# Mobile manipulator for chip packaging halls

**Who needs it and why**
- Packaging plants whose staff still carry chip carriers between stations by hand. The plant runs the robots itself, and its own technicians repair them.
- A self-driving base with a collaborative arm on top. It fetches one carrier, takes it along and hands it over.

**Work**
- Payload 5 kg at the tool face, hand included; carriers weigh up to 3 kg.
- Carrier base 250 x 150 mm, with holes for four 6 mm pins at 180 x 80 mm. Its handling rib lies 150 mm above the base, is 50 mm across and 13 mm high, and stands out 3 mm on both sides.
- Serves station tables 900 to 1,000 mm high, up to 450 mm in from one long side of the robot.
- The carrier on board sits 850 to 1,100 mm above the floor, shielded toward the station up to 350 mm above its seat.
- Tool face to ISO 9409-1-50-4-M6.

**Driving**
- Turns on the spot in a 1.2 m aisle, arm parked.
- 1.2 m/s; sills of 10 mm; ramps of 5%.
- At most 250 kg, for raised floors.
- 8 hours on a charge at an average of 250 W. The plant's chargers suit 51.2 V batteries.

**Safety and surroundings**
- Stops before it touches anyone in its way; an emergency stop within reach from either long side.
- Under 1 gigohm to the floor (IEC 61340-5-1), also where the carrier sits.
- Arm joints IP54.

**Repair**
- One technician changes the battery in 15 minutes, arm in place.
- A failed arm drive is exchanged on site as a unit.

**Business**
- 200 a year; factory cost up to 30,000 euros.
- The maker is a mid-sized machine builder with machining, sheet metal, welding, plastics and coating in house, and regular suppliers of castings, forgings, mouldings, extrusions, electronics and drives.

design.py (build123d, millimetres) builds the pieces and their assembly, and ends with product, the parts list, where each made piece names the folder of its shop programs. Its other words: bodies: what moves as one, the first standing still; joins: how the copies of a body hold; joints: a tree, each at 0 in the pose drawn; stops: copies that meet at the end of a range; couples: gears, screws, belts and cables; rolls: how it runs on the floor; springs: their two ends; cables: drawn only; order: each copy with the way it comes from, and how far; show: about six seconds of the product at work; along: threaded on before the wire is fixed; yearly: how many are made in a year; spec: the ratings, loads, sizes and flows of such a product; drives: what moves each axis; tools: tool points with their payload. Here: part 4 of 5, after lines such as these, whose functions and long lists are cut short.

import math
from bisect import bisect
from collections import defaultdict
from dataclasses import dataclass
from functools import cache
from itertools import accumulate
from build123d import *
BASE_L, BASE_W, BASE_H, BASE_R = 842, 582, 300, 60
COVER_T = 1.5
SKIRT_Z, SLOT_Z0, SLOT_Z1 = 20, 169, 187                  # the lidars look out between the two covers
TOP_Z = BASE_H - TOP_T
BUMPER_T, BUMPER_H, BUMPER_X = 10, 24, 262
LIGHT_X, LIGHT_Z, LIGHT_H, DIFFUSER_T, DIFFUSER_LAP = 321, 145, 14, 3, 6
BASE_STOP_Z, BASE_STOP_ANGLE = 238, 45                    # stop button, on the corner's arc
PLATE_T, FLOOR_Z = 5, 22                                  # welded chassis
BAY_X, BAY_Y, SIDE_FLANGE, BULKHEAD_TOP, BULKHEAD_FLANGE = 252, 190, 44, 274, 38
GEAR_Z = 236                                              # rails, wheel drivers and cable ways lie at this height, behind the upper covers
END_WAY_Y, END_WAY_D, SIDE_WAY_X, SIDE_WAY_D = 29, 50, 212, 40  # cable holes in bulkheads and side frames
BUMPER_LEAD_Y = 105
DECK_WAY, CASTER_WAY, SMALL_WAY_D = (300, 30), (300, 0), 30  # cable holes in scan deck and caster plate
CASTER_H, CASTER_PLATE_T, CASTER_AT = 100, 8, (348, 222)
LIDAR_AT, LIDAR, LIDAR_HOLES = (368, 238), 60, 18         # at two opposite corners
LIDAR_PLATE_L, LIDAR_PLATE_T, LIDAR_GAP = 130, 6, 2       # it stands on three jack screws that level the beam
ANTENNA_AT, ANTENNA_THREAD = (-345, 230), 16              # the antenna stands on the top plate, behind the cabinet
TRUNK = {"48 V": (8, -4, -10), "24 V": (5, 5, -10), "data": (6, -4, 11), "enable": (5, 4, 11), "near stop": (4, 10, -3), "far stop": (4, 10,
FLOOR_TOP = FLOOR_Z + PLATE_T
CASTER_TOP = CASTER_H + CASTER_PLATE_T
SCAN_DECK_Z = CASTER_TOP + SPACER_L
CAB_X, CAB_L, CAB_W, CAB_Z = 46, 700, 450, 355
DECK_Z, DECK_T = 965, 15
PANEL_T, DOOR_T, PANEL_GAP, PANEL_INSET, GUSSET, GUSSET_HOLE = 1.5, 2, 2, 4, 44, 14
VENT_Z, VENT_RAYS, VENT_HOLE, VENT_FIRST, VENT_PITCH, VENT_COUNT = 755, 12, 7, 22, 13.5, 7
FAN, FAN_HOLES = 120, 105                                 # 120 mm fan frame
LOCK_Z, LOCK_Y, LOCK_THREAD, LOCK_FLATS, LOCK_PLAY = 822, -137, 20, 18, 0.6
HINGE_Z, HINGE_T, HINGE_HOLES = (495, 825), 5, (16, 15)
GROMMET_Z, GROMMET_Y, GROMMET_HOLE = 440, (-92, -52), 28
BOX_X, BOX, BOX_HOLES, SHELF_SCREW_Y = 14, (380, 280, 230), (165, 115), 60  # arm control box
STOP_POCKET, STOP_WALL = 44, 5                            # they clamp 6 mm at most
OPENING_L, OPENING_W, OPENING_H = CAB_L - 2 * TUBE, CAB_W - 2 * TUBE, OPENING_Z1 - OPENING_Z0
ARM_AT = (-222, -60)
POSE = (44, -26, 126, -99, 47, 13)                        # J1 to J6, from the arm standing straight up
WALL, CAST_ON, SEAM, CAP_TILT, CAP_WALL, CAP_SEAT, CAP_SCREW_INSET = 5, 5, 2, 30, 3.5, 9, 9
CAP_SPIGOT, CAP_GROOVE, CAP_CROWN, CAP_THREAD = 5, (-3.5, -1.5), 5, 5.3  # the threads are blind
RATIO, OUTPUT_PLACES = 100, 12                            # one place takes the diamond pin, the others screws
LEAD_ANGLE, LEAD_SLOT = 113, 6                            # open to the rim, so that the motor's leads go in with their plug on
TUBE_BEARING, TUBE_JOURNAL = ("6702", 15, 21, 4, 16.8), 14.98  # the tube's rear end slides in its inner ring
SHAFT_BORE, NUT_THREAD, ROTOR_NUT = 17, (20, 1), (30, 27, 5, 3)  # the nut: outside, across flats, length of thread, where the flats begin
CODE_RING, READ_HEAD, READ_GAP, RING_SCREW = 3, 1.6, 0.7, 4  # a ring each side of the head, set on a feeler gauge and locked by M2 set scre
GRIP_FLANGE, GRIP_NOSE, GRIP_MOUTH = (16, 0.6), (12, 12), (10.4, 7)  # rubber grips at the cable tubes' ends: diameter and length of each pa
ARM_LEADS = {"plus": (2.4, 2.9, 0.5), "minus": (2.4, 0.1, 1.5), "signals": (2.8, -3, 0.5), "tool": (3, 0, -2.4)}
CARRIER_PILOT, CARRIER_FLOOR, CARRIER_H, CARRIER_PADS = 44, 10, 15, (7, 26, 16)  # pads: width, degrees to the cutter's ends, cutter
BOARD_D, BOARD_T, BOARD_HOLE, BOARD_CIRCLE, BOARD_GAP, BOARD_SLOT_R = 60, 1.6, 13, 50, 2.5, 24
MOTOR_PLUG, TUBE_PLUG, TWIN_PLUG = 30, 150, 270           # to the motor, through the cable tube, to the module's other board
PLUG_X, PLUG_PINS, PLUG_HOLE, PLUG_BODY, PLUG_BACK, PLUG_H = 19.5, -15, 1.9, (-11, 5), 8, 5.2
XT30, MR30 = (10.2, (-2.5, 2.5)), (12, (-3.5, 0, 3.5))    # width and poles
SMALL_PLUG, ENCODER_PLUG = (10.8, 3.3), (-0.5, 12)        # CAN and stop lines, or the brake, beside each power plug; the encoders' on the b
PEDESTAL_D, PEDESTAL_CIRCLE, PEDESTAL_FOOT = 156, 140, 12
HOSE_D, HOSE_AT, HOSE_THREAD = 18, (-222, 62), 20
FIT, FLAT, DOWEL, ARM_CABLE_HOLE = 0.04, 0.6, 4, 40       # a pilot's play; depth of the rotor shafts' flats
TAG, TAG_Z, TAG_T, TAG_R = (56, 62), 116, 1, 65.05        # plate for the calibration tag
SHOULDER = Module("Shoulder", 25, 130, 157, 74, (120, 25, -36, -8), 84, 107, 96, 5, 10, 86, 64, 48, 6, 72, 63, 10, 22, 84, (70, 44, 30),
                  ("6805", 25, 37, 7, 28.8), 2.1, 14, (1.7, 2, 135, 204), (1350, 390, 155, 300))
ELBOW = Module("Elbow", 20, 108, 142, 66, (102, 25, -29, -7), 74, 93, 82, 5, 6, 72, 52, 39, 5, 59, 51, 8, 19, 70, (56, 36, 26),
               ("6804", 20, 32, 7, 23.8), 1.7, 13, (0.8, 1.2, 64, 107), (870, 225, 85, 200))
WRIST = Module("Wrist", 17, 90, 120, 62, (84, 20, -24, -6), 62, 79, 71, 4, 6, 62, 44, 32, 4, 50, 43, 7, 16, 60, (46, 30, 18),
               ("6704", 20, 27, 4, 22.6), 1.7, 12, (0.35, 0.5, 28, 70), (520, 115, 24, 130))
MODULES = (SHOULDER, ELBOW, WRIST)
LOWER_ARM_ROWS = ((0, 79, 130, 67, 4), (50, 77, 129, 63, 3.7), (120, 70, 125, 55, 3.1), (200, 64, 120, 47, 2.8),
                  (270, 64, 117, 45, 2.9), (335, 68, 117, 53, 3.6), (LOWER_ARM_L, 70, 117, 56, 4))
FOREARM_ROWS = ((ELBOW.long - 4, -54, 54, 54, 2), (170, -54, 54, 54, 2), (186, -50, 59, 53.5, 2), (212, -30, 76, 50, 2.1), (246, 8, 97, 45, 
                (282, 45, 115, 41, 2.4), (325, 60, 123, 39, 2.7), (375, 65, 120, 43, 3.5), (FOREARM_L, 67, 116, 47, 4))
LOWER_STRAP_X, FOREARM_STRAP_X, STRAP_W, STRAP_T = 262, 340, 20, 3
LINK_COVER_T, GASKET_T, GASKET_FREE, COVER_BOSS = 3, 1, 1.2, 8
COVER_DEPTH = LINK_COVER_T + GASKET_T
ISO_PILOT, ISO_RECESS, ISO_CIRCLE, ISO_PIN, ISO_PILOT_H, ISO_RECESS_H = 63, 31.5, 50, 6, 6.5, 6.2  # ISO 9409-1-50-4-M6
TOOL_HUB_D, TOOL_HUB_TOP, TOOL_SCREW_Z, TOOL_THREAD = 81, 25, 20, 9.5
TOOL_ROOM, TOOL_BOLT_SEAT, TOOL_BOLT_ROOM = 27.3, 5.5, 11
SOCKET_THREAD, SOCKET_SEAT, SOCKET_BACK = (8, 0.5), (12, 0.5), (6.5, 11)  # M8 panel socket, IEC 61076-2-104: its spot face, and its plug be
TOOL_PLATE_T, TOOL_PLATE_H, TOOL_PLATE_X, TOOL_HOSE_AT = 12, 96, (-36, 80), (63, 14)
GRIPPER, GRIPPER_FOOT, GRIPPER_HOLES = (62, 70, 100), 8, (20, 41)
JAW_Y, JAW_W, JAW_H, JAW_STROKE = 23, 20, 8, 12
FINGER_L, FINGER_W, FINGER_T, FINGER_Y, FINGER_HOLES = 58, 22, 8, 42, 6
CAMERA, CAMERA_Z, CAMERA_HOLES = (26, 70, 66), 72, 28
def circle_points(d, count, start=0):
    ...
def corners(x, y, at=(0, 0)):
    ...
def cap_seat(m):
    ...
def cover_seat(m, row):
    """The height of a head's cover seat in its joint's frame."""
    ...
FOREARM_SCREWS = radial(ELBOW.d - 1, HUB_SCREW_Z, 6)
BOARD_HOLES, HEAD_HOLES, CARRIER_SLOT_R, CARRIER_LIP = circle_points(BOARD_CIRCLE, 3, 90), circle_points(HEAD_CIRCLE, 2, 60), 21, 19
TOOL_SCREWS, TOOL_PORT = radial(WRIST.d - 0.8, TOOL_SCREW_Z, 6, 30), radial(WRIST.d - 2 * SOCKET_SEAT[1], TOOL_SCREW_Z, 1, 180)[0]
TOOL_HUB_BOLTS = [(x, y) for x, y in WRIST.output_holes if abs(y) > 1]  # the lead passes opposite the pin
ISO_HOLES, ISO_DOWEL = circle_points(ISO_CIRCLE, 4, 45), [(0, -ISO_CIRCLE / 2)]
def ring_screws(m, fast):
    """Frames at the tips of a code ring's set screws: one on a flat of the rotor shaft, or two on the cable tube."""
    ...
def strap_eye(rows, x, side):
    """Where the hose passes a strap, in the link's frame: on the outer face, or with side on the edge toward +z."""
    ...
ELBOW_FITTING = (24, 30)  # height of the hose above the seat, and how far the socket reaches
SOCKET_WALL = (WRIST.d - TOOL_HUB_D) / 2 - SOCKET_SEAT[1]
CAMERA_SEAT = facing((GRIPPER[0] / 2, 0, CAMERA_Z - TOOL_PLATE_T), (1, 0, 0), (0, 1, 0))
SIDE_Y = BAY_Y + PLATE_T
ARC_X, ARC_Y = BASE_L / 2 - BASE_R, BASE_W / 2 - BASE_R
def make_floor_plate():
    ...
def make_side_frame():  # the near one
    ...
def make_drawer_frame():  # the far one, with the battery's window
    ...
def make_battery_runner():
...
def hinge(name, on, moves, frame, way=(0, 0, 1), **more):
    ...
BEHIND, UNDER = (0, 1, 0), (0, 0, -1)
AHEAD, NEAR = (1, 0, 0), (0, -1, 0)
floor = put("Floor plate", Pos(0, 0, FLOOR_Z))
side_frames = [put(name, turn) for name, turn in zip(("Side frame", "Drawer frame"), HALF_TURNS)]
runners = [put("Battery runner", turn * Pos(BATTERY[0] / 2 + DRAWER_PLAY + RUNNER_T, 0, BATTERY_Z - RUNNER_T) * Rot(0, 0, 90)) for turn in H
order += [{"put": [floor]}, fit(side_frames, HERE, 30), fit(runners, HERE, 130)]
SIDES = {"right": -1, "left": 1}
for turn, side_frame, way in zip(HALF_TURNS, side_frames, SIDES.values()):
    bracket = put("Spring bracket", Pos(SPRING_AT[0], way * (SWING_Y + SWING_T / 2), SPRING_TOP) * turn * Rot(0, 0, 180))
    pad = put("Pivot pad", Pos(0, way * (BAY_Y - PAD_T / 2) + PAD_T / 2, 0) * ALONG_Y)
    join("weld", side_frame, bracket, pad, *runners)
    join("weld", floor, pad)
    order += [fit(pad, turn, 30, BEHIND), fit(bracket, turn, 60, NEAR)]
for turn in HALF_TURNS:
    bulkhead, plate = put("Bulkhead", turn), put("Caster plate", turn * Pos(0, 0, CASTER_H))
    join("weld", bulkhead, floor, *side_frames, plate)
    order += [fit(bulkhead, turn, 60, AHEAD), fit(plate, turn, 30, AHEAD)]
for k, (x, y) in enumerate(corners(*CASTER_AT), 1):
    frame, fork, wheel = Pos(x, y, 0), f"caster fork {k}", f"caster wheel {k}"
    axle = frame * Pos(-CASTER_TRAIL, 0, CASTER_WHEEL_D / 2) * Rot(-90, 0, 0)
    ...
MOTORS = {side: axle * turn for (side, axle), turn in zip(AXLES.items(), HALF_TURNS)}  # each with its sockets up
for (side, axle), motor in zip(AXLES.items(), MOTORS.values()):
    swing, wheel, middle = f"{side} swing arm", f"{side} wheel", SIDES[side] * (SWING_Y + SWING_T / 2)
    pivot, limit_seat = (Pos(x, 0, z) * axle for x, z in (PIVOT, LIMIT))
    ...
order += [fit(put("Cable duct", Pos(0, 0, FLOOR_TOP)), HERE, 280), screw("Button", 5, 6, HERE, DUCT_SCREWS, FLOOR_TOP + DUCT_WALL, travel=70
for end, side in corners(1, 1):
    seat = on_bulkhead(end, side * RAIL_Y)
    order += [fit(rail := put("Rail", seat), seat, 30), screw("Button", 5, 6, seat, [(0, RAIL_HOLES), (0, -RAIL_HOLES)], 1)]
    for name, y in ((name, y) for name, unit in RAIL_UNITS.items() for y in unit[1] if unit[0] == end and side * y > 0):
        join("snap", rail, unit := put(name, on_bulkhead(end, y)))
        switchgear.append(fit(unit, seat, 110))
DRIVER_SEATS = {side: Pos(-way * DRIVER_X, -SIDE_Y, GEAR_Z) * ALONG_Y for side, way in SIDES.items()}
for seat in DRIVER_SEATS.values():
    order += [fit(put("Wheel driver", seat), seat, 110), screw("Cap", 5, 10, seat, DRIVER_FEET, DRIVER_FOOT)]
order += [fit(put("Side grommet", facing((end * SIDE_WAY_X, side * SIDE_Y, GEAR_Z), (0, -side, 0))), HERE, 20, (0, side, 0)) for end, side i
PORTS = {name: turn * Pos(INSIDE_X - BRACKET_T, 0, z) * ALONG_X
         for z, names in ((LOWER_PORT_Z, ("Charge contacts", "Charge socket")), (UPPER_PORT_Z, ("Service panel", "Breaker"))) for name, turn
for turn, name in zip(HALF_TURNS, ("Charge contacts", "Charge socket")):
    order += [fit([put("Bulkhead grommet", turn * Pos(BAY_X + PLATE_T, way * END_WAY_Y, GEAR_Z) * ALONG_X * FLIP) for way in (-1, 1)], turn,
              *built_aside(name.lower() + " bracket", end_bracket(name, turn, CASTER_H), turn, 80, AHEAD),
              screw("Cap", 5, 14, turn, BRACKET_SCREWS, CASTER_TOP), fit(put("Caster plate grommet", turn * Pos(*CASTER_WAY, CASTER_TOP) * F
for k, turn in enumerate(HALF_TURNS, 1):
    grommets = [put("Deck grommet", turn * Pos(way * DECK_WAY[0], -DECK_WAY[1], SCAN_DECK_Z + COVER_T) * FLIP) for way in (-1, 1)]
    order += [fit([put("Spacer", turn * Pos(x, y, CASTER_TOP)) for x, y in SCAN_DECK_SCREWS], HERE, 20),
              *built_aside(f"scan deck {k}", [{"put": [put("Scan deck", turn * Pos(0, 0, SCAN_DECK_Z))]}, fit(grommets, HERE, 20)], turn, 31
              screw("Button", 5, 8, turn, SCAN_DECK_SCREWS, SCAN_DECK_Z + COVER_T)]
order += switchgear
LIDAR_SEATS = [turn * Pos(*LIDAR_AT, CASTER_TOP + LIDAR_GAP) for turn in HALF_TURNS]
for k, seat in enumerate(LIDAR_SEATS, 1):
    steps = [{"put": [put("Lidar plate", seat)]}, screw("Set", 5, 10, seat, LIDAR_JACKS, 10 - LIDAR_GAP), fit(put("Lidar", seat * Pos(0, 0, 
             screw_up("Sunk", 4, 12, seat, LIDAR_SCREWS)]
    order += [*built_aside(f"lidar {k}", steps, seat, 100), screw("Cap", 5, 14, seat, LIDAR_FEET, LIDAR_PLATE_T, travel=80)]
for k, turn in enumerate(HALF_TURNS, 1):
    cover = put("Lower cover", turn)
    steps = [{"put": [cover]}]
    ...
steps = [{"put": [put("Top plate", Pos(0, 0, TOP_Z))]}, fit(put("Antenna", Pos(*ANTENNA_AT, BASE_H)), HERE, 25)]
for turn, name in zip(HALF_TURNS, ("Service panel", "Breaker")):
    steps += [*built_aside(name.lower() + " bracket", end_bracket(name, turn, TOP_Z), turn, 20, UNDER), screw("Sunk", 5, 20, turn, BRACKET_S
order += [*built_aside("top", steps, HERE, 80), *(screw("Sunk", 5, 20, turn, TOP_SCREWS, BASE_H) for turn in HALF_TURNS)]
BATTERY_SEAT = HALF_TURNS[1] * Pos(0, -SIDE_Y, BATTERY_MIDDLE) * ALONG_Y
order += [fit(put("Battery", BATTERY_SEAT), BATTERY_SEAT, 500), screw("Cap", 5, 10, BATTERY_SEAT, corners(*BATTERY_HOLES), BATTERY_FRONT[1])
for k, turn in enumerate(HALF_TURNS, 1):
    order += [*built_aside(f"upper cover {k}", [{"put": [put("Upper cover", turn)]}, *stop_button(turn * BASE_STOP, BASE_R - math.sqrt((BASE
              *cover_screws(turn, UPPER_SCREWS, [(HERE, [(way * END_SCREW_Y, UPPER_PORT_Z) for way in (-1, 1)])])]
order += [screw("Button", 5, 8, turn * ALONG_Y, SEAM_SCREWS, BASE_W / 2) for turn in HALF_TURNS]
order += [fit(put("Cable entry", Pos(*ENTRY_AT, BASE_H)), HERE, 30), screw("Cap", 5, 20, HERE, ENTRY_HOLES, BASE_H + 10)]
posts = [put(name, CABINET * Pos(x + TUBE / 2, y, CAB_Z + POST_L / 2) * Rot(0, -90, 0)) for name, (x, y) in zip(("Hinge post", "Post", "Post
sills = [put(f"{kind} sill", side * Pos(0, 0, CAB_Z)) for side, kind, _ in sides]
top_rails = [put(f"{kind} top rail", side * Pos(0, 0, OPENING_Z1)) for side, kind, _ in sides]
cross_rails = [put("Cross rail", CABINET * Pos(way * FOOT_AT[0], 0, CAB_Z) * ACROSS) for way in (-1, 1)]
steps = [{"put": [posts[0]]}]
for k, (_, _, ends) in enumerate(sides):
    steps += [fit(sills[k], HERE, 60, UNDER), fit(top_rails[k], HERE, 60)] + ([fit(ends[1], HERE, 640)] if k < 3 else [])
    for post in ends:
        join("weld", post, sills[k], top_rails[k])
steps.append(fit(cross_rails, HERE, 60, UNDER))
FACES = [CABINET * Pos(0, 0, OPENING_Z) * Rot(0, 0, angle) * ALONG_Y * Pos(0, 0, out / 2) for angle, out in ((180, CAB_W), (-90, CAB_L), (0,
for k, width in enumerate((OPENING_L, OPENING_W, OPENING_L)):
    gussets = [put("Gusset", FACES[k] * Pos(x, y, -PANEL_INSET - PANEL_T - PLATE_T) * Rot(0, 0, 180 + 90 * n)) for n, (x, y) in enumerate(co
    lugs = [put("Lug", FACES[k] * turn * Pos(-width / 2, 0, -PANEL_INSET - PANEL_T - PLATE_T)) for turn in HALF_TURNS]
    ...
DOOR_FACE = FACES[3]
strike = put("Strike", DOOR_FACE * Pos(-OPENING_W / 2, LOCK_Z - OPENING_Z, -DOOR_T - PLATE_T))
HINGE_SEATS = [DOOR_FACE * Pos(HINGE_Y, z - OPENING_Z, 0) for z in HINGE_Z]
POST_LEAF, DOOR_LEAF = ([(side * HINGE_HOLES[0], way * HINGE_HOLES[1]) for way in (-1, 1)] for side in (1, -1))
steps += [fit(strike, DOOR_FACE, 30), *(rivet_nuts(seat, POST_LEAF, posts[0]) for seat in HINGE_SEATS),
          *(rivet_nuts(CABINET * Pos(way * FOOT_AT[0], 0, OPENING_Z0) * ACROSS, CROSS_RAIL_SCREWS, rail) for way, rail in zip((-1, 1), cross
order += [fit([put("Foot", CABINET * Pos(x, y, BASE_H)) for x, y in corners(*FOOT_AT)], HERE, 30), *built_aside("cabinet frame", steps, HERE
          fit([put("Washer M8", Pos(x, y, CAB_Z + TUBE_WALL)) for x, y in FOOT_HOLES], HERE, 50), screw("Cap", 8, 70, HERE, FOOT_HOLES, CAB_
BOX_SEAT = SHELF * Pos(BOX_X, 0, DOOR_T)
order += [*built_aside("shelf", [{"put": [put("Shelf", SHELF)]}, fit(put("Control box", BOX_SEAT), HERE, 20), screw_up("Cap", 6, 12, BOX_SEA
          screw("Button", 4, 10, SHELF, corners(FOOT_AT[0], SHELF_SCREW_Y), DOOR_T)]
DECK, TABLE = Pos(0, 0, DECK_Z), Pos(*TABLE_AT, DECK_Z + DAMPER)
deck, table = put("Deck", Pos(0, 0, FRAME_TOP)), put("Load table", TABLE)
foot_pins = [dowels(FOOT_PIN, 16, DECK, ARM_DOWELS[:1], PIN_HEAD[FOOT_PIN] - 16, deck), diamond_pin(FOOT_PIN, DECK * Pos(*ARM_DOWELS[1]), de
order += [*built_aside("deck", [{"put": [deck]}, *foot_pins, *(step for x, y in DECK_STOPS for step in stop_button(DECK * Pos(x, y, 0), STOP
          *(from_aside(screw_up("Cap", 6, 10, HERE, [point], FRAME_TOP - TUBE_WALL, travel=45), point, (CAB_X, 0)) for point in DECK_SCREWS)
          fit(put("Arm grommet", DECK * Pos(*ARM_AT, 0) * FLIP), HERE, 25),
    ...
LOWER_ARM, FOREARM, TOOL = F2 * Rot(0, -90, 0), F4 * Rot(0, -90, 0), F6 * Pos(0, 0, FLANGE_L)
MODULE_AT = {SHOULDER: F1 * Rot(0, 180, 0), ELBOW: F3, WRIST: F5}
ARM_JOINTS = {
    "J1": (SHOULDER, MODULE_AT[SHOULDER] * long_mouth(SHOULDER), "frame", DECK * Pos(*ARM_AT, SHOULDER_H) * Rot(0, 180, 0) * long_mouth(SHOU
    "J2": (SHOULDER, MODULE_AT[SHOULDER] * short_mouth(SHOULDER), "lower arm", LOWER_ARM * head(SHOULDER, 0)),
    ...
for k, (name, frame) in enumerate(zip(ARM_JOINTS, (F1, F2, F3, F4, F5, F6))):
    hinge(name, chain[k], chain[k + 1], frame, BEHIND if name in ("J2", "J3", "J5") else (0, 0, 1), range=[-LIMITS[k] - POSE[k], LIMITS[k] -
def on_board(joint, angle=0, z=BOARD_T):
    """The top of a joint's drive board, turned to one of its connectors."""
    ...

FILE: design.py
def cartridge(joint):
    """Builds one joint on the bench and screws it into its housing. Only stator, magnets, cable tube, heat pad, lead sleeve and dust ring are bonded, each to its own carrier; the rest unscrews."""
    m, frame, driven, output = ARM_JOINTS[joint]
    case, rotor = m.name.lower(), f"{joint} rotor"
    fixed, fast, slow = ((lambda piece, z=0, body=body, place=place: put(f"{piece} {m.size}", place * Pos(0, 0, z), body)) for body, place in ((case, frame), (rotor, frame), (driven, output)))
    can, stator, shaft, magnets, wave, tube = fixed("Motor can"), fixed("Stator"), fast("Rotor shaft"), fast("Rotor"), fast("Wave generator"), slow("Cable tube")
    front, rear = ([fast("Ball bearing inner", z), fixed("Ball bearing outer", z)] for z in (m.collar, m.rear))
    nut, seal = (put(name, frame * Pos(0, 0, m.shaft_top + z), rotor) for name, z in (("Rotor nut", 0), ("Tube seal", ROTOR_NUT[2])))
    inner, cup, dust_ring = slow("Output bearing inner"), slow("Flexspline"), fixed("Dust ring")
    plate, sleeve = fixed("Bearing plate"), put("Lead sleeve", frame * Rot(0, 0, LEAD_ANGLE) * Pos(m.lead, 0, m.can_end + 2), case)
    carrier, board = put("Board carrier", frame * Pos(0, 0, m.brake_end), case), put("Drive board", on_board(joint, z=0), case)
    steady = [put(f"Tube bearing {part}", frame * Pos(0, 0, m.brake_end - CARRIER_FLOOR - TUBE_BEARING[3]), body) for part, body in (("inner", driven), ("outer", case))]
    sockets = [put(name, on_board(joint, angle), case) for name, angle in (("Motor connector", MOTOR_PLUG), ("Bus connector", TUBE_PLUG), ("Bus connector", TWIN_PLUG))]
    heat_pad = put("Heat pad", on_board(joint, MOTOR_PLUG, 0), case)
    # At J1 and J4 the leads slide in the output and twist on as far as the control box's plug and J5's grip
    liner = put("Lead bush" if joint in ("J1", "J4") else "Lead grip", output * Pos(0, 0, m.face), driven)
    grip = put("Lead grip", on_board(joint, TUBE_PLUG), case)
    join("solder", board, *sockets)
    join("press", board, grip)
    join("glue", carrier, heat_pad)
    join("press", carrier, steady[1])
    join("glue", can, stator)
    join("glue", plate, sleeve)
    join("glue", shaft, magnets)
    join("press", shaft, front[0], rear[0])
    join("press", nut, seal)
    join("glue", tube, inner)
    join("press", inner, liner)
    join("glue", f"{m.name} housing-1", dust_ring)
    hinge(rotor, case, rotor, frame * Pos(0, 0, m.stator_top))
    couples.append({"follows": rotor, "drive": joint, "ratio": RATIO if joint in ("J3", "J5") else -RATIO, "between": [wave, cup], "unit": True})
    drives.append({"joint": joint, "by": [stator, magnets], "rated": m.torque[2], "peak": m.torque[3], "speed": 180, "brake": True})
    steps = [{"put": [can]}, fit(stator, frame, 45, UNDER), fit(front, frame, 20), fit(fixed("Bearing retainer", m.front), frame, 15), screw("Sunk", 3, 8, frame, m.retainer_holes, -m.case_h, case),
             *built_aside(rotor, [{"put": [shaft]}, fit(magnets, frame, 60), fit(rear, frame, 40, UNDER)], frame, 70, UNDER), fit(wave, frame, 25),
             *built_aside(f"{joint} nut", [{"put": [nut]}, fit(seal, frame, 10)], frame, 15),
             fit(fixed("Wave washer"), frame, 30, UNDER), fit(plate, frame, 40, UNDER), fit(sleeve, frame, 15, UNDER), fit([fixed("Brake"), fast("Brake disc")], frame, 30, UNDER),
             screw_up("Cap", 3, m.brake_screw, frame, m.can_holes, m.brake_seat, case, 40),
             fit(fast("Motor code ring"), frame, 10, UNDER), *(screw("Set", 2, RING_SCREW, frame * tip, z=RING_SCREW, body=rotor, travel=35) for tip in ring_screws(m, True)),
             *built_aside(f"{joint} gear", [{"put": [fixed("Circular spline"), fixed("Output bearing outer"), fixed("Lip seal"), inner, cup]}, fit(tube, frame, 50, UNDER)], frame, 125),
             fit(fixed("Encoder head"), frame, 20, UNDER), screw_up("Cap", 2, 8, frame, HEAD_HOLES, m.head_end, case),
             fit(slow("Output code ring"), frame, 15, UNDER), *(screw("Set", 2, RING_SCREW, output * tip, z=RING_SCREW, body=driven, travel=5) for tip in ring_screws(m, False)),
             *built_aside(f"{joint} carrier", [{"put": [carrier]}, fit(steady, frame, 20), fit(heat_pad, frame, 10, UNDER)], frame, 20, UNDER),
             *built_aside(f"{joint} board", [{"put": [board]}, fit(sockets, frame, 10, UNDER)], frame, 20, UNDER), screw_up("Cap", 3, 25, frame, BOARD_HOLES, m.board - BOARD_T, case),
             fit(grip, frame, 20, UNDER), fit(liner, frame, 20)]
    return [*built_aside(joint, steps, frame, 130), screw("Cap", m.bolt, 5 * math.ceil((m.ring_h - m.shoulder + 1.5 * m.bolt) / 5), frame, m.mount_holes, m.ring_h, case), fit(dust_ring, frame, 30)]


def module(m, *its_joints):
    body, seat = m.name.lower(), MODULE_AT[m] * cap_seat(m)
    return [{"put": [put(f"{m.name} housing", MODULE_AT[m], body)]}, *(step for joint in its_joints for step in cartridge(joint)),
            *built_aside(f"{body} cap", [{"put": [put(f"{m.name} cap", seat, body)]}, fit(put(f"Cap seal {m.size}", seat * Pos(0, 0, sum(CAP_GROOVE) / 2), body), seat, 10, UNDER)], seat, 30),
            screw("Cap", 3, 8, seat, m.cap_holes, CAP_WALL, body, 35)]


def pinned(piece, place, its_joints, frame, travel):
    """Presses a driven piece's pins in on the bench, so that no force goes through a gear, and then brings it in along the frame's z."""
    driven = ARM_JOINTS[its_joints[0]][2]
    copy = put(piece, place, driven)
    pins = [diamond_pin(DOWEL, output * Pos(*m.dowel[0], m.face) * FLIP, copy, driven) for m, _, _, output in map(ARM_JOINTS.get, its_joints)]
    return built_aside(piece.lower(), [{"put": [copy]}, *pins], frame, travel)


def output_screws(joint, travel=None, bolts=None):
    m, _, driven, output = ARM_JOINTS[joint]
    return screw("Cap", m.output_bolt, 16 if m.output_bolt > 4 else 14, output, bolts or m.output_holes, m.web, driven, travel)


def link_cover(joint, row):
    m, _, driven, output = ARM_JOINTS[joint]
    seat = output * Pos(0, 0, cover_seat(m, row))
    return [fit(put(f"Cover gasket {m.size}", seat, driven), seat, 15), fit(put(f"{m.name} link cover", seat * Pos(0, 0, GASKET_T), driven), seat, 15),
            screw("Sunk", 3, 10, seat, m.cover_holes, COVER_DEPTH, driven)]


J1, J2, J3, J4, J5, J6 = (entry[3] for entry in ARM_JOINTS.values())
TAG_SEAT = MODULE_AT[SHOULDER] * Pos(0, 0, TAG_Z) * Rot(0, 0, -80)
tag = put("Tag plate", TAG_SEAT, "shoulder")
join("glue", "Shoulder housing-1", tag)
bought("Tool socket", "M8 panel socket with sealing ring, panel thread M8 x 0.5, 8 poles, 24 V 1 A and RS485, with a keyed plug on its back", "#2a2a2a plastic", "brass C360", 6,
       thread([(0, 0)], SOCKET_THREAD[0], 0, -SOCKET_WALL, True, pitch=SOCKET_THREAD[1]))
order += [*built_aside("shoulder", [*module(SHOULDER, "J1", "J2"), fit(tag, TAG_SEAT, 20, AHEAD), *pinned("Pedestal", J1, ["J1"], J1, 30), output_screws("J1", 60)], HERE, 30),
          *(from_aside(screw("Cap", 8, 25, DECK, [point], PEDESTAL_FOOT, travel=27), point, ARM_AT) for point in ARM_BOLTS),
          *pinned("Lower arm", LOWER_ARM, ["J2", "J3"], J2, 30), output_screws("J2", 55), *link_cover("J2", LOWER_ARM_ROWS[0]),
          *built_aside("elbow", module(ELBOW, "J3", "J4"), J3, 30, UNDER), output_screws("J3", 50), *link_cover("J3", LOWER_ARM_ROWS[-1]),
          *pinned("Forearm hub", J4, ["J4"], J4, 15), output_screws("J4"), *pinned("Forearm", FOREARM, ["J5"], J4, 45),
          *(screw("Sunk", 5, 16, J4 * frame, body="forearm") for frame in FOREARM_SCREWS),
          *built_aside("wrist", module(WRIST, "J5", "J6"), J5, 30, UNDER), output_screws("J5", 50), *link_cover("J5", FOREARM_ROWS[-1]),
          *pinned("Tool hub", J6, ["J6"], J6, 15), output_screws("J6", bolts=TOOL_HUB_BOLTS),
          *built_aside("tool flange", [{"put": [put("Tool flange", J6, "tool")]}, fit(put("Tool socket", J6 * TOOL_PORT, "tool"), J6 * TOOL_PORT, 20)], J6, 35),
          *(screw("Sunk", 4, 12, J6 * frame, body="tool") for frame in TOOL_SCREWS)]

for name, link, frame in (("Lower arm strap", "Lower arm", LOWER_ARM), ("Forearm strap", "Forearm", FOREARM)):
    bought(name, "hook-and-loop strap 20 mm with hose eye", "#141414 fabric", "fabric", 25)
    join("tie", f"{link}-1", strap := put(name, frame, link.lower()))
    order.append({"put": [strap], "in_place": "wound"})

# ------------------------------------------------------------------ tool
GRIPPER_UNIT = "servo gripper 24 V 20 W, 140 N, motor with brake and rack drive to two parallel jaws"
made("Tool plate", ALUMINIUM, "#55585a aluminium")
made("Finger", ALUMINIUM, "aluminium")
bought("Gripper", GRIPPER_UNIT, "#3c3f3d paint", ALUMINIUM, 900, thread([(CAMERA_HOLES, 0), (-CAMERA_HOLES, 0)], 4, 0, -8, frame=CAMERA_SEAT))
for name in ("Lower jaw", "Upper jaw"):
    bought(name, GRIPPER_UNIT, "steel", "steel C45", 70, thread([(FINGER_HOLES, JAW_Y), (-FINGER_HOLES, JAW_Y)], 4, GRIPPER[2] + JAW_H, GRIPPER[2] - 3))
bought("Finger pad", "self-adhesive rubber pad 20 x 12 x 2", "black rubber", "rubber NBR", 0.6)
bought("Camera", "3D camera 24 V 4 W, Ethernet", "#5b5e55 paint", ALUMINIUM, 190)
GRIPPER_SEAT, TOOL_ELBOW = TOOL * Pos(0, 0, TOOL_PLATE_T), TOOL * Pos(*TOOL_HOSE_AT, 0) * Rot(0, 0, 90) * FLIP
gripper, jaws = put("Gripper", GRIPPER_SEAT, "tool"), [put(body.capitalize(), GRIPPER_SEAT * turn, body) for turn, body in zip(HALF_TURNS, ("lower jaw", "upper jaw"))]
order += [*built_aside("tool plate", [{"put": [put("Tool plate", TOOL, "tool")]}, diamond_pin(ISO_PIN, TOOL * Pos(*ISO_DOWEL[0]) * Rot(0, 0, 90) * FLIP, "Tool plate-1", "tool"),
                                      fit(put("Hose elbow", TOOL_ELBOW, "tool"), TOOL, 20, UNDER)], TOOL, 50),
          screw("Cap", 6, 14, TOOL, ISO_HOLES, TOOL_BOLT_SEAT, "tool"), fit([gripper, *jaws], TOOL, 20), screw("Cap", 5, 18, GRIPPER_SEAT, corners(*GRIPPER_HOLES), GRIPPER_FOOT, "tool"),
          fit(put("Camera", GRIPPER_SEAT * CAMERA_SEAT, "tool"), TOOL, 20, AHEAD), screw("Cap", 4, 25, GRIPPER_SEAT * CAMERA_SEAT, [(CAMERA_HOLES, 0), (-CAMERA_HOLES, 0)], CAMERA[0] - 6, "tool")]
for turn, body, jaw in zip(HALF_TURNS, ("lower jaw", "upper jaw"), jaws):
    seat = GRIPPER_SEAT * turn * Pos(0, 0, GRIPPER[2] + JAW_H)
    finger, pad = put("Finger", seat, body), put("Finger pad", seat, body)
    join("glue", finger, pad)
    order += [fit(finger, seat, 20), screw("Cap", 4, 16, seat, [(FINGER_HOLES, JAW_Y), (-FINGER_HOLES, JAW_Y)], FINGER_T, body), fit(pad, seat, 8, NEAR)]
    joints.append({"name": body, "type": "slide", "on": "tool", "moves": body, "at": at(seat, 0, JAW_Y, -JAW_H - 9), "axis": toward(seat, *NEAR), "range": [0, JAW_STROKE]})
    stops += [{"joint": body, "at": end, "between": [jaw, gripper]} for end in (0, JAW_STROKE)]
couples.append({"follows": "upper jaw", "drive": "lower jaw", "ratio": 1, "between": jaws[::-1], "unit": True})  # a pinion between the two racks couples them
drives.append({"joint": "lower jaw", "by": [gripper, jaws[0]], "rated": 140, "peak": 140, "speed": 50, "brake": True})

# ------------------------------------------------------------------ cabinet panels and door
HINGE, LOCK = "butt hinge 50 x 50, zinc die-cast, 180 degrees", "quarter-turn lever lock with cam and friction spring"
# One fan blows in, the other out; their rotors are drawn fixed
bought("Fan", "fan 120 x 120 x 25, 24 V 3 W", BLACK, "PBT-GF30", 130, thread(corners(FAN_HOLES / 2, FAN_HOLES / 2), 4, 0, -25))
bought("Panel grommet", "rubber grommet 28 x 1.5, bore 22", "black rubber", "rubber", 3)
bought("Fixed hinge leaf", HINGE, "#141414 paint", "zinc", 45)
bought("Door hinge leaf", HINGE, "#141414 paint", "zinc", 40)
bought("Lock housing", LOCK, "#141414 paint", "zinc", 120, thread([(0, 0)], LOCK_THREAD, 0, LOCK_CAM_Z + 0.1, True))
bought("Lock handle", LOCK, "#141414 paint", "zinc", 150, thread([(0, 0)], 5, LOCK_CAM_Z - 2.8, LOCK_CAM_Z + 8))
bought("Lock nut", "thin nut M20 x 1.5 of the lever lock", "zinc steel", STEEL, 6, thread([(0, 0)], LOCK_THREAD, -DOOR_T, -DOOR_T - 4))
bought("Lock cam", "cam 38 mm of the lever lock", "zinc steel", STEEL, 18)
LOCK_SEAT = DOOR_FACE * Pos(LOCK_Y, LOCK_Z - OPENING_Z, 0)
door, lock, handle = put("Door", DOOR_FACE * Pos(0, 0, -DOOR_T), "door"), put("Lock housing", LOCK_SEAT, "door"), put("Lock handle", LOCK_SEAT, "lock")
steps = [{"put": [door]}, fit([lock, handle], DOOR_FACE, 20), fit(put("Lock nut", LOCK_SEAT, "door"), DOOR_FACE, 20, UNDER)]
for seat in HINGE_SEATS:
    leaves = [put("Fixed hinge leaf", seat), put("Door hinge leaf", seat, "door")]
    steps += [fit(leaves, seat, 15), screw("Sunk", 4, 12, seat, DOOR_LEAF, HINGE_T, "door"),
              fit([put("Lock nut M4", seat * Pos(x, y, -DOOR_T) * FLIP, "door") for x, y in DOOR_LEAF], seat, 12, UNDER)]
order += built_aside("door", steps, DOOR_FACE, 30)
order += [screw("Sunk", 4, 12, seat, POST_LEAF, HINGE_T) for seat in HINGE_SEATS]
order += [fit(put("Lock cam", LOCK_SEAT, "lock"), DOOR_FACE, 15, UNDER), screw_up("Button", 5, 8, LOCK_SEAT, [(0, 0)], LOCK_CAM_Z - 3, "lock")]
hinge("lock", "door", "lock", LOCK_SEAT, range=[-90, 0], holds_by=[handle, lock])
hinge("door", "frame", "door", HINGE_SEATS[0] * Pos(0, 0, HINGE_T), BEHIND, range=[0, 180], after={"lock": -90})
stops += [{"joint": "lock", "at": end, "between": [handle, lock]} for end in (-90, 0)]
stops += [{"joint": "door", "at": 0, "between": [door, strike]}, {"joint": "door", "at": 180, "between": leaves}]
PANEL_SEATS = [face * Pos(0, 0, -PANEL_INSET - PANEL_T) for face in FACES[:3]]
for k, (seat, name, width) in enumerate(zip(PANEL_SEATS, ("Vent panel", "End panel", "Vent panel"), (OPENING_L, OPENING_W, OPENING_L)), 1):
    steps = [{"put": [put(name, seat)]}]
    if name == "Vent panel":
        steps += [fit(put("Fan", seat * Pos(0, VENT_Z - OPENING_Z, 0)), seat, 20, UNDER), screw("Button", 4, 10, seat, FAN_SCREWS, PANEL_T)]
    else:
        steps += [fit([put("Panel grommet", seat * Pos(-y, GROMMET_Z - OPENING_Z, 0)) for y in GROMMET_Y], seat, 15, UNDER)]
    order += [*built_aside(f"panel {k}", steps, seat, 50), screw("Button", 5, 8, seat, panel_screws(width), PANEL_T)]

# ================================================================== cables
# 48 V rail: battery (51.2 V, 40 Ah, 100 A peak) - 63 A main switch on the rear end - two 100 A contactors in series - fused distribution block, 10 mm2.
#   The battery's minus goes straight to the block. For half a second before the second contactor closes, the precharge relay bridges it through 22 ohm.
#   From the block: each wheel driver (15 A, 45 A peak, 2.5 mm2) and the arm's control box (20 A fuse, 2.5 mm2).
#   Each wheel driver feeds its motor and brake through one cable and reads its encoder through another; both hang on the controller's CAN bus.
#   The control box feeds the six drive boards in a chain through the hollow joints: two single leads of 1.5 mm2 behind a slow 15 A fuse, and a four-core
#   lead with the two stop lines and a CAN pair, which the box and J6's board terminate. It holds the arm to 720 W on average and to 25 A for two seconds;
#   the fastest lift of 5 kg takes 18 A.
#   Each drive board drives its own motor (size 25: 12 A, 18 A peak, 1 mm2; size 20: 6 and 10 A, size 17: 3 and 7 A, 0.5 mm2), switches its brake (48 V 6 W),
#   and reads its own two encoders (5 V). The arm's leads part at plugs under the link covers; every plug passes the cable tubes.
# Charging: contacts - charge relay with its 50 A fuse - main switch, 10 mm2. The dock feeds the relay's coil through the pilot contact, so the contacts are
#   dead away from it and a flat battery is charged with the controller off; the controller only reads the relay. The socket on the rear end takes a hand
#   charger, and leads through its 25 A fuse straight to the main switch, 4 mm2. The battery's management board wakes on either.
# 24 V rail: converter (15 A), fed through a 10 A fuse behind the main switch, so it stays on at a stop. Its only output lead, 2.5 mm2, goes to the branch fuses:
#   control box 5 A and controller 4 A (1 mm2); safety controller 3 A and brake relay 2 A (0.75 mm2); each wheel driver's logic, each lidar and the router 1 A (0.34 mm2).
#   The outputs of controller (lights, speaker) and safety controller are short-proof, 0.5 A each.
#   The control box's fused 24 V outputs feed fans, gripper and camera, and through the arm the tool socket (1 A, with RS485).
#   The power button switches the battery's management board, and with it both rails.
# Both kinds of stop run through the safety controller, on two channels throughout; the robot's controller and the drives' firmware have no part in them.
# Emergency stop, held until the reset button is pressed: the four stop buttons, the four bumper edges and the brake release key. It drops both contactors,
#   the precharge relay, the safe torque off of both wheel drivers, the brake relay and the control box's enable, and reads contactors and brake relay back.
#   The brake relay's two contacts in series carry the only 24 V that the drivers have for the wheel brakes: these close, 16 N m a wheel, 2 m/s2.
#   Without its enable the control box opens both stop lines (48 V, 1 A fuse each), which run through all six drive boards. HOLD is the only supply of the
#   brake coils and of the gate drivers' enable; PERMIT enables each board's own supplies. Either alone takes the torque off and closes the brakes, whatever
#   a sinking arm feeds into the bus. The arm's brakes hold by friction: a pull on the links turns the joints.
# Protective stop, which ends by itself 2 s after the field is clear: the lidars' safe outputs. Contactors and stop lines stay closed. The drivers' quick stop
#   brakes at 2 m/s2; at standstill, or as soon as the wheels leave that ramp, torque off and brake relay drop. The control box halts the arm and holds it.
#   The safety controller reads both wheel encoders, which the drivers repeat, and by speed and direction selects the lidars' fields: 0.75 m up to 1.2 m/s,
#   0.55 m to 1.0, 0.25 m to 0.6, 0.15 m to 0.3; under 0.1 m/s a docking field that leaves the station out, with the bumpers as the guard; at rest, a field
#   round the arm's reach that leaves the station out too. The wheels have torque only while the arm is halted.
# The key lifts both wheel brakes with 24 V, the robot's own or from the panel's inlet, so that it can be pushed; it springs back.
# The leads of lights, bumpers and the base's stop buttons part at plugs behind the covers.
# A drawn cable holds all cores of its run; the red, black and orange ones of the battery, the switchgear and the arm are single leads
cables = []
RED, DARK, ORANGE, BLUE, SIGNAL, SAFE, BRANCH = (f"{colour} rubber" for colour in ("red", "black", "orange", "blue", "grey", "yellow", "brown"))
END_WAY, SIDE_WAY, NARROW_WAY = circle_points(33, 14) + circle_points(18, 7), circle_points(23, 9) + circle_points(8.4, 3), circle_points(14, 6)
DUCT_PLACES = [(y, FLOOR_TOP + z) for z in range(9, 55, 7) for y in range(-14, 15, 7)]
LANES, taken = {1: range(361, 374, 3), -1: range(341, 354, 3)}, defaultdict(int)  # the cables run along the rails at these distances from the middle


def wire(d, finish, *stations):
    """A cable along straight runs between stations (a point on the frame, or a body and a point), each corner bent to four diameters where there is room."""
    owners, points = zip(*((s[0], Vector(s[1])) if isinstance(s[0], str) else ("frame", Vector(s)) for s in stations))
    runs = [b - a for a, b in zip(points, points[1:])]
    ways = [run.normalized() for run in runs]
    wanted = [0, *(4 * d * math.tan(math.radians(a.get_angle(b)) / 2) for a, b in zip(ways, ways[1:])), 0]
    share = [min(1, 0.98 * run.length / max(a + b, 1e-6)) for run, a, b in zip(runs, wanted, wanted[1:])]
    through = [(owners[0], points[0], ways[0])]
    for k in range(1, len(points) - 1):
        back = wanted[k] * min(share[k - 1], share[k])
        through += [(owners[k], points[k] - ways[k - 1] * back, ways[k - 1]), (owners[k], points[k] + ways[k] * back, ways[k])] if back > 0.3 else [(owners[k], points[k], ways[k])]
    through.append((owners[-1], points[-1], ways[-1]))
    cables.append({"d": d, "finish": finish, "through": [[body, [round(v, 2) for v in point], [round(v, 4) for v in way]] for body, point, way in through]})


def on(body, frame, *points):
    return [(body, at(frame, *point)) for point in points]


def free_place(way, choice):
    """The next of the places side by side in a grommet, the duct or a row of terminals."""
    taken[way] += 1
    return choice[(taken[way] - 1) % len(choice)]


def lane(end):
    return end * free_place(("lane", end), LANES[end])


# A path is a list of stations from a terminal to the room in front of one end's rails, or into the bay.
def terminal(name, row, copy=0):
    """From the next free terminal in a rail unit's upper (1) or lower (-1) row."""
    end, ys, wide, high = RAIL_UNITS[name]
    y, z = ys[copy] + free_place((name, row, copy), terminal_row(wide)), GEAR_Z + row * RAIL_TERMINALS
    return [(end * (BAY_X + PLATE_T + RAIL_H + high - RAIL_CROWN[1]), y, z), (lane(end), y, z)]


def end_port(name, aside, back=24):
    """From the back of a unit on an end bracket."""
    return [tuple(at(PORTS[name], aside, 0, -PORT_DEPTH[name] - z)) for z in (0, back)]


def from_below(end, side, *path):
    """On from under the scan deck, up through its grommet."""
    u, v = free_place(("deck", end, side), NARROW_WAY)
    x, y, low = end * DECK_WAY[0] + u, side * DECK_WAY[1] + v, path[-1][2]
    if low < CASTER_H:
        u, v = free_place(("casters", end), NARROW_WAY)
        path, low = [*path, *((end * CASTER_WAY[0] + u, v, z) for z in (low, CASTER_TOP + 8))], SCAN_DECK_Z - 8
    return [*path, (x, y, low), (x, y, GEAR_Z - RAIL_TERMINALS), (lane(end), y, GEAR_Z - RAIL_TERMINALS)]


def from_side(end, seat, x, y, z):
    """From a plug outside a side frame, along it and in through its grommet at that end."""
    (u, v), side = free_place(("side", end, seat.position.Y > 0), SIDE_WAY), 1 if seat.position.Y > 0 else -1
    plug, out = at(seat, x, y, z), side * (SIDE_Y + free_place(("gallery", end, side), range(62, 84, 3)))
    return [tuple(plug), (plug[0], out, plug[2]), *((end * SIDE_WAY_X + u, y, GEAR_Z + v) for y in (out, side * (BAY_Y - 30)))]


def from_driver(side, end):
    return from_side(end, DRIVER_SEATS[side], *free_place(side, DRIVER_SOCKETS), DRIVER[2] + DRIVER_PLUG_H)


def from_battery(plug):
    return from_side(-1, BATTERY_SEAT, *BATTERY_PLUGS[plug], BATTERY_PLUG_L)


def into_bay(path):
    """On through a bulkhead's grommet: the far one from a port, else the near one while it has room."""
    end, side = (1 if v > 0 else -1 for v in path[-1][:2])
    if abs(path[-1][1]) < 2 * END_WAY_Y:
        path, side = (path[:-1], side) if len(path) > 2 else (path, -side)
    side *= 1 if taken["bulkhead", end, side] < len(END_WAY) else -1
    u, v = free_place(("bulkhead", end, side), END_WAY)
    return [*path, *((x, side * END_WAY_Y + u, GEAR_Z + v) for x in (path[-1][0], end * free_place(("bay", end), range(206, 223, 4))))]


def lead(d, finish, *paths):
    """A cable between two paths; from one end of the base to the other it runs in the duct."""
    across, outside = paths[0][-1][0] * paths[1][-1][0] < 0, [abs(path[-1][0]) > BAY_X for path in paths]
    if across or not all(outside):
        paths = [into_bay(path) if out else path for path, out in zip(paths, outside)]
    if across:
        place = free_place("duct", DUCT_PLACES)
        paths = [[*path, (path[-1][0], *place)] for path in paths]
    wire(d, finish, *paths[0], *paths[1][::-1])


# 48 V and charging; the contactors, first and second, have their inlets in the upper and in the lower row
lead(7, RED, from_battery("plus"), end_port("Breaker", 24))
lead(7, RED, end_port("Breaker", 0), terminal("Contactor", 1))
lead(7, RED, terminal("Contactor", -1), terminal("Contactor", -1, 1))
lead(7, RED, terminal("Contactor", 1, 1), terminal("Terminal block", 1))
lead(7, DARK, from_battery("minus"), terminal("Terminal block", -1))
for row in (-1, 1):
    lead(3, RED, terminal("Contactor", row, 1), terminal("Precharge", row))
lead(7, RED, from_below(1, -1, *end_port("Charge contacts", -21)), terminal("Charge relay", -1))
lead(7, RED, terminal("Charge relay", 1), terminal("Contactor", 1))
lead(7, DARK, from_below(1, -1, *end_port("Charge contacts", 21)), terminal("Terminal block", -1))
lead(3, SIGNAL, from_below(1, -1, *end_port("Charge contacts", 0)), terminal("Charge relay", -1))
lead(3, SIGNAL, terminal("Charge relay", 1), terminal("Controller", 1))
lead(5, RED, from_below(-1, 1, *end_port("Charge socket", 10)), terminal("Contactor", 1))
lead(5, DARK, from_below(-1, 1, *end_port("Charge socket", -10)), terminal("Terminal block", -1))

# 24 V and data
lead(3, RED, terminal("Contactor", 1), terminal("Fuse", -1))
lead(3, RED, terminal("Fuse", 1), terminal("Converter", 1))
lead(3, DARK, terminal("Converter", -1), terminal("Terminal block", -1))
lead(6, BRANCH, terminal("Converter", 1), terminal("Branch fuses", 1))
for name, d, row in (("Controller", 5, -1), ("Safety relay", 4, -1), ("Brake relay", 4, -1), ("Router", 3, 1)):
    lead(d, BRANCH, terminal("Branch fuses", row), terminal(name, row))
lead(5, SIGNAL, terminal("Router", -1), terminal("Controller", 1))
lead(3, DARK, terminal("Router", 1), [(*ANTENNA_AT, TOP_Z - 3), (*ANTENNA_AT, GEAR_Z + RAIL_TERMINALS)])
lead(4, SIGNAL, from_battery("data"), terminal("Controller", 1))
lead(3, SIGNAL, from_battery("button"), end_port("Service panel", -12))
lead(4, SIGNAL, terminal("Controller", -1), terminal("Speaker", -1))

# The stop circuits, the wheel drives and what sits at the corners
lead(4, SIGNAL, terminal("Safety relay", -1), terminal("Controller", -1))
for name, row, copy in (("Contactor", -1, 0), ("Contactor", -1, 1), ("Precharge", 1, 0), ("Brake relay", 1, 0)):
    lead(4, SAFE, terminal("Safety relay", 1), terminal(name, row, copy))
lead(5, SAFE, end_port("Service panel", 12, 18), terminal("Safety relay", 1))
for side, way in SIDES.items():
    lead(7, BLUE, from_driver(side, -1), terminal("Terminal block", 1))
    lead(3, BRANCH, from_driver(side, -1), terminal("Branch fuses", 1))
    lead(4, BRANCH, from_driver(side, 1), terminal("Brake relay", way))
    lead(5, SAFE, from_driver(side, 1), terminal("Safety relay", 1))    # torque off and quick stop
    lead(5, "green rubber", from_driver(side, 1), terminal("Safety relay", -1))  # the encoder, repeated
    lead(4, SIGNAL, from_driver(side, 1), terminal("Controller", 1))
    lead(4, SIGNAL, from_driver(side, 1), end_port("Service panel", 32 * way))
    for d, finish, top, along in ((7, BLUE, 42, -100), (5, "green rubber", 38, -161)):
        path, plug = from_driver(side, -way), on(f"{side} swing arm", MOTORS[side], (0, 72, along), (0, top, along))
        (x, _, z), (_, y, low) = path[-1], plug[0][1]
        wire(d, finish, *path[:-1], (x, y, z), (x, y, low), (-way * 110, y, low), *plug)
for end in (-1, 1):
    for side in (-1, 1):
        corner, strip, edge = Pos(end * ARC_X, side * ARC_Y, LIGHT_Z), BASE_R - COVER_T - DIFFUSER_T - 2.5, (side * BUMPER_LEAD_Y, SKIRT_Z + BUMPER_H / 2)
        light = [at(corner, end * (LIGHT_X - ARC_X + 4), side * (strip - back)) for back in (0, 30)]
        lead(4, SIGNAL, from_below(end, side, *light), terminal("Controller", -1))
        lead(3, SAFE, from_below(end, side, (end * BASE_L / 2, *edge), (end * 385, *edge)), terminal("Safety relay", -1))
    lidar = LIDAR_SEATS[end < 0] * Pos(0, -LIDAR / 2 - 8, LIDAR_PLATE_T + 25)
    for (d, finish, name, row), (x, z) in zip(((5, SAFE, "Safety relay", -1), (5, SIGNAL, "Controller", 1), (3, BRANCH, "Branch fuses", -1)), circle_points(6, 3)):
        lead(d, finish, from_below(end, end, at(lidar, x, 0, z), at(lidar, x, -40, z)), terminal(name, row))
    button = HALF_TURNS[end < 0] * BASE_STOP
    lead(4, SAFE, [at(button, z=-47.2), at(button, z=-70), (lane(end), -end * 170, BASE_STOP_Z)], terminal("Safety relay", 1))

BOX_PLUGS = {name: at(BOX_SEAT, -BOX[0] / 2 - 18, y, z) for name, (y, z) in BOX_SOCKETS.items()}
STOP_LEADS = {name: [(-230, y / 3, 700), (x, y, 840), (x, y, DECK_Z - STOP_WALL - 44)] for name, (x, y) in zip(("near stop", "far stop"), DECK_STOPS)}
for name, unit, row in (("48 V", "Terminal block", -1), ("24 V", "Branch fuses", -1), ("data", "Controller", 1), ("enable", "Safety relay", -1), ("near stop", "Safety relay", 1), ("far stop", "Safety relay", 1)):
    d, x, y = TRUNK[name]
    grommet = GROMMET_Y[y > 0]
    (u, v), x, y = free_place(grommet, circle_points(12, 3)), ENTRY_WAY[0] + x, ENTRY_WAY[1] + y
    inside = STOP_LEADS.get(name) or [Vector(BOX_PLUGS[name]) - (30, 0, 0), BOX_PLUGS[name]]
    path = [*map(tuple, inside[::-1]), (-250, grommet + u, GROMMET_Z + v), (x - 10, grommet + u, GROMMET_Z + v), (x, y, 345), (x, y, GEAR_Z + 14)]
    lead(d, "#e4e4e2 rubber" if name == "data" else DARK, path, terminal(unit, row))
for way in (-1, 1):
    (x, y, z), fan_y = BOX_PLUGS["fans"], way * (CAB_W / 2 - PANEL_INSET - PANEL_T - 15)
    wire(3, DARK, (x, y + 5 * way, z), (x - 55, y + 5 * way, z), (x - 55, y + 5 * way, 680), (-80, fan_y, VENT_Z), (CAB_X - FAN / 2, fan_y, VENT_Z))


# The arm's leads are fine-stranded, made for torsion, and lie slack between their grips. Each: diameter, colour, place in a cable tube, and x, y and height
# where it leaves its plug; the tool's line passes the boards by
def arm_lead(name, finish, plug=None):
    d, x, y = ARM_LEADS[name]
    return d, finish, (x, y), plug


PLUS = arm_lead("plus", RED, (PLUG_X + XT30[1][0], PLUG_BACK, PLUG_H / 2))
MINUS = arm_lead("minus", DARK, (PLUG_X + XT30[1][1], PLUG_BACK, PLUG_H / 2))
CAN = arm_lead("signals", SIGNAL, (SMALL_PLUG[0], SMALL_PLUG[1] + 3, 1.5))
TOOL_LINE = arm_lead("tool", BLUE)
TOOL_LINE_ANGLE, LOOP_H, TOOL_CORE = 330, 5.2, 0.9


def through_joint(joint, line):
    """From a drive board's plug, round in a loop over the board and out through the joint's cable tube and its two grips."""
    m, frame, driven, output = ARM_JOINTS[joint]
    d, _, (x, y), plug = line
    case, seat = m.name.lower(), on_board(joint, TUBE_PLUG)
    if plug:
        loop = min(plug[1] + (plug[0] - x) / 2 + 0.3, 17.5)
        start = on(case, seat, plug, (plug[0], loop, plug[2]), (x, loop, LOOP_H - 1), (x, y, LOOP_H - 1))
    else:
        start = on(case, on_board(joint, TOOL_LINE_ANGLE), (BOARD_D / 2 + 3, 0, LOOP_H)) + on(case, seat, (x, y, LOOP_H))
    return [*start, *on(case, seat, (x, y, -GRIP_NOSE[1] - 3)), *on(driven, output, (x, y, m.face - GRIP_NOSE[1] - 3))]


def through_link(line, first, last):
    """Through the lower arm or the forearm, from the drive board of one joint to that of the next."""
    (x, y), body = line[2], ARM_JOINTS[first][2]
    ends = [on(body, output, (x, y, 45 if joint == "J4" else m.web + 13)) for joint in (first, last) for m, _, _, output in [ARM_JOINTS[joint]]]
    frame, way = (LOWER_ARM, ((70, 106), (200, 92), (320, 97))) if body == "lower arm" else (FOREARM, [(row[0], (row[1] + row[2]) / 2) for row in FOREARM_ROWS[4:7]])
    return [*through_joint(first, line), *ends[0], *on(body, frame, *((u, v + x, -y) for u, v in way)), *ends[1], *through_joint(last, line)[::-1]]


for line in (PLUS, MINUS, CAN, TOOL_LINE):
    (d, finish, (u, v), plug), (x, y, z) = line, BOX_PLUGS["arm"]
    runs = [[(x, y + v, z + u), (ARM_AT[0] - u, y + v, z + u), *through_joint("J1", line)[::-1]], through_link(line, "J2", "J3"), through_link(line, "J4", "J5")]
    if plug:
        for run in runs:
            wire(d, finish, *run)
        for m, twins in zip(MODULES, (("J1", "J2"), ("J3", "J4"), ("J5", "J6"))):
            ends = [on(m.name.lower(), on_board(joint, TWIN_PLUG), plug, *((plug[0], y, plug[2] + 4.5 * (line is CAN)) for y in (16, 26 if m is WRIST else 31))) for joint in twins]
            wire(d, finish, *ends[0], *ends[1][::-1])
    else:
        wire(d, finish, *runs[0], *runs[1], *runs[2], *through_joint("J6", line)[:-1])
# Behind J6's grip the tool's line is eight loose cores, bowed out for a full turn each way; a loop in the hub lets the flange come off as far as its plug
(_, jacket_end), (_, grip) = through_joint("J6", TOOL_LINE)[-2:]
x, y = TOOL_LINE[2]
for u, v in [(0, 0), *circle_points(2.1, 7)]:
    aside, bow = Vector(at(J6, u, v)) - J6.position, at(J6, 4.5 * u, 4.5 * v, (WRIST.board + WRIST.face) / 2)
    loop = [(x + u, y + v, 24 + u), (8 + u, y + v - 4, 24 + u), (8 + u, 7 + v, 24 + u), (u - 7, 7 + v, 23 + u), (u - 7, v, 21 + u), (-22, v, 21 + u),
            (SOCKET_BACK[1] - TOOL_HUB_D / 2, v, TOOL_SCREW_Z + u)]
    wire(TOOL_CORE, BLUE, ("wrist", Vector(jacket_end) + aside), ("wrist", bow), ("tool", Vector(grip) + aside), *on("tool", J6, *loop))
for joint, (m, frame, _, _) in ARM_JOINTS.items():
    case, slot, top, seat = m.name.lower(), frame * Rot(0, 0, LEAD_ANGLE), m.board - BOARD_T, on_board(joint, MOTOR_PLUG)
    for pole, (u, v) in zip(MR30[1], circle_points(2.5, 3, 180)):
        wire(m.phase, ORANGE, *on(case, slot, (m.lead + u, v, m.stator_top - m.stator[2]), (m.lead + u, v, m.can_end - 10), (BOARD_SLOT_R + u, v, m.head_end), (BOARD_SLOT_R + u, v, top - PLUG_H / 2)),
             *on(case, seat, (PLUG_X + pole, PLUG_BACK, PLUG_H / 2)))
    wire(1.6, RED, *on(case, slot, (27.5, 2, m.brake_end + 3), (27.5, 2, top - 5.5)), *on(case, seat, (SMALL_PLUG[0] + 2, 15, 5.5), (SMALL_PLUG[0], 11, 1.1), (SMALL_PLUG[0], SMALL_PLUG[1] + 3, 1.1)))
    wire(1.6, SIGNAL, *on(case, slot, (CARRIER_SLOT_R - 1, -2, m.head_end + 1), (27.5, -2, m.head_end + 1), (27.5, -2, top - 4)),
         *on(case, on_board(joint), (ENCODER_PLUG[0] + 2, ENCODER_PLUG[1] + 8, 3), (ENCODER_PLUG[0], ENCODER_PLUG[1] + 3, 1.1)))

# The hose carries the tool's leads from the deck, through the eyes of both straps, to the tool plate.
HOSE_HIGH, HOSE_REACH = ELBOW_FITTING
EYES = at(LOWER_ARM, *strap_eye(LOWER_ARM_ROWS, LOWER_STRAP_X, True)), at(FOREARM, *strap_eye(FOREARM_ROWS, FOREARM_STRAP_X, False))
cables.append({"d": HOSE_D, "finish": "#dededc rubber", "through": [
    ["frame", [HOSE_AT[0] - HOSE_REACH + 12, HOSE_AT[1], DECK_Z + HOSE_HIGH], [-1, 0, 0]], ["frame", [-400, 58, DECK_Z + HOSE_HIGH], [-1, -0.05, 0.05]],
    ["frame", [-528, 15, 1140], [-0.05, -0.25, 1]], ["lower arm", [-470, -60, 1310], [0.55, -0.4, 0.75]], ["lower arm", EYES[0], toward(LOWER_ARM, 1, 0, 0)]]})
cables.append({"d": HOSE_D, "finish": "#dededc rubber", "through": [
    ["lower arm", EYES[0], toward(LOWER_ARM, 1, 0, 0)], ["lower arm", [-440, -60, 1462], [0.1, 1, 0.1]], ["lower arm", [-350, 20, 1455], [1, 0, -0.15]],
    ["forearm", [-215, -10, 1375], [0.85, -0.1, -0.5]], ["forearm", EYES[1], toward(FOREARM, 1, 0, 0)], ["forearm", [-50, 130, 1240], [0, 0.4, -1]],
    ["forearm", [-60, 110, 1095], [0.5, -0.8, -0.3]], ["tool", [40, 50, 1198], [0.6, -0.05, 0.8]], ["tool", at(TOOL_ELBOW, HOSE_REACH - 12, 0, HOSE_HIGH), toward(TOOL_ELBOW, -1, 0, 0)]]})
x, y, z = BOX_PLUGS["tool"]
for aside in (-3, 3):
    wire(5, DARK, (x, y + aside, z), (HOSE_AT[0], y + aside, z), (HOSE_AT[0], y + aside, DECK_Z + HOSE_HIGH), (HOSE_AT[0] - HOSE_REACH + 12, y + aside, DECK_Z + HOSE_HIGH))
HOSE_END = on("tool", TOOL_ELBOW, (HOSE_REACH - 12, 0, HOSE_HIGH))
wire(5, DARK, *HOSE_END, *on("tool", TOOL, (TOOL_HOSE_AT[0], TOOL_HOSE_AT[1] - 3, -HOSE_HIGH), (TOOL_HOSE_AT[0], TOOL_HOSE_AT[1] - 3, 22), (TOOL_HOSE_AT[0], -44, 50), (TOOL_HOSE_AT[0] - 25, -48, 92),
                  (10, -58, 92), (10, -GRIPPER[1] / 2, 92)))
wire(5, DARK, *HOSE_END, *on("tool", TOOL, (TOOL_HOSE_AT[0], TOOL_HOSE_AT[1] + 3, -HOSE_HIGH), (TOOL_HOSE_AT[0], TOOL_HOSE_AT[1] + 3, 14), (50, TOOL_HOSE_AT[1] + 3, CAMERA_Z - CAMERA[2] / 2)))


def arm_at(*angles):
    return {joint: angle - drawn for joint, angle, drawn in zip(ARM_JOINTS, angles, POSE)}


def copies(name, piece):
    return [place * piece for place in places[name]]

if __name__ == "__main__":
    assembly = Compound(children=[
        *copies("Floor plate", make_floor_plate()),  # Floor plate
        *copies("Side frame", make_side_frame()),  # Side frame
        *copies("Drawer frame", make_drawer_frame()),  # Drawer frame
        *copies("Battery runner", make_battery_runner()),  # Battery runner
        *copies("Bulkhead", make_bulkhead()),  # Bulkhead
        *copies("Caster plate", make_caster_plate()),  # Caster plate
        *copies("Spring bracket", make_spring_bracket()),  # Spring bracket
        *copies("Pivot pad", make_pivot_pad()),  # Pivot pad
        *copies("Caster top", make_caster_top()),  # Caster top
        *copies("Caster fork", make_caster_fork()),  # Caster fork
        *copies("Caster wheel", make_caster_wheel()),  # Caster wheel
        *copies("Swing arm", make_swing_arm()),  # Swing arm
        *copies("Pivot bush", make_pivot_bush()),  # Pivot bush
        *copies("Wheel motor", make_wheel_motor()),  # Wheel motor
        *copies("Wheel gearbox", make_gearbox()),  # Wheel gearbox
        *copies("Limit bush", make_limit_bush()),  # Limit bush
        *copies("Buffer", make_buffer()),  # Buffer
        *copies("Gearbox output", make_gearbox_output()),  # Gearbox output
        *copies("Wheel hub", make_wheel_hub()),  # Wheel hub
        *copies("Tyre", make_tyre()),  # Tyre
        *copies("Pivot sleeve", make_pivot_sleeve()),  # Pivot sleeve
        *copies("Wheel spring", make_wheel_spring()),  # Wheel spring
        *copies("Rail", make_rail()),  # Rail
        *copies("Fuse", make_rail_unit("Fuse")),  # Fuse
        *copies("Breaker", make_breaker()),  # Breaker
        *copies("Charge relay", make_rail_unit("Charge relay")),  # Charge relay
        *copies("Precharge", make_rail_unit("Precharge")),  # Precharge
        *copies("Contactor", make_rail_unit("Contactor")),  # Contactor
        *copies("Safety relay", make_rail_unit("Safety relay")),  # Safety relay
        *copies("Converter", make_rail_unit("Converter")),  # Converter
        *copies("Terminal block", make_rail_unit("Terminal block")),  # Terminal block
        *copies("Router", make_rail_unit("Router")),  # Router
        *copies("Antenna", make_antenna()),  # Antenna
        *copies("Controller", make_rail_unit("Controller")),  # Controller
        *copies("Wheel driver", make_wheel_driver()),  # Wheel driver
        *copies("Battery", make_battery()),  # Battery
        *copies("Speaker", make_rail_unit("Speaker")),  # Speaker
        *copies("Branch fuses", make_rail_unit("Branch fuses")),  # Branch fuses
        *copies("Brake relay", make_rail_unit("Brake relay")),  # Brake relay
        *copies("Cable duct", make_cable_duct()),  # Cable duct
        *copies("Charge socket", make_charge_socket()),  # Charge socket
        *copies("Side grommet", make_grommet(SIDE_WAY_D, PLATE_T, 32)),  # Side grommet
        *copies("Bulkhead grommet", make_grommet(END_WAY_D, PLATE_T, 42)),  # Bulkhead grommet
        *copies("End bracket", make_end_bracket()),  # End bracket
        *copies("Charge contacts", make_charge_contacts()),  # Charge contacts
        *copies("Caster plate grommet", make_grommet(SMALL_WAY_D, CASTER_PLATE_T, 22)),  # Caster plate grommet
        *copies("Service panel", make_service_panel()),  # Service panel
        *copies("Lower cover", make_lower_cover()),  # Lower cover
        *copies("Spacer", make_spacer()),  # Spacer
        *copies("Scan deck", make_scan_deck()),  # Scan deck
        *copies("Diffuser", make_diffuser()),  # Diffuser
        *copies("Light strip", make_light_strip()),  # Light strip
        *copies("Bumper", make_bumper()),  # Bumper
        *copies("Deck grommet", make_grommet(SMALL_WAY_D, COVER_T, 22)),  # Deck grommet
        *copies("Lidar plate", make_lidar_plate()),  # Lidar plate
        *copies("Lidar", make_lidar()),  # Lidar
        *copies("Top plate", make_top_plate()),  # Top plate
        *copies("Upper cover", make_upper_cover()),  # Upper cover
        *copies("Stop collar", make_stop_collar()),  # Stop collar
        *copies("Stop button", make_stop_button()),  # Stop button
        *copies("Stop contacts", make_stop_block()),  # Stop contacts
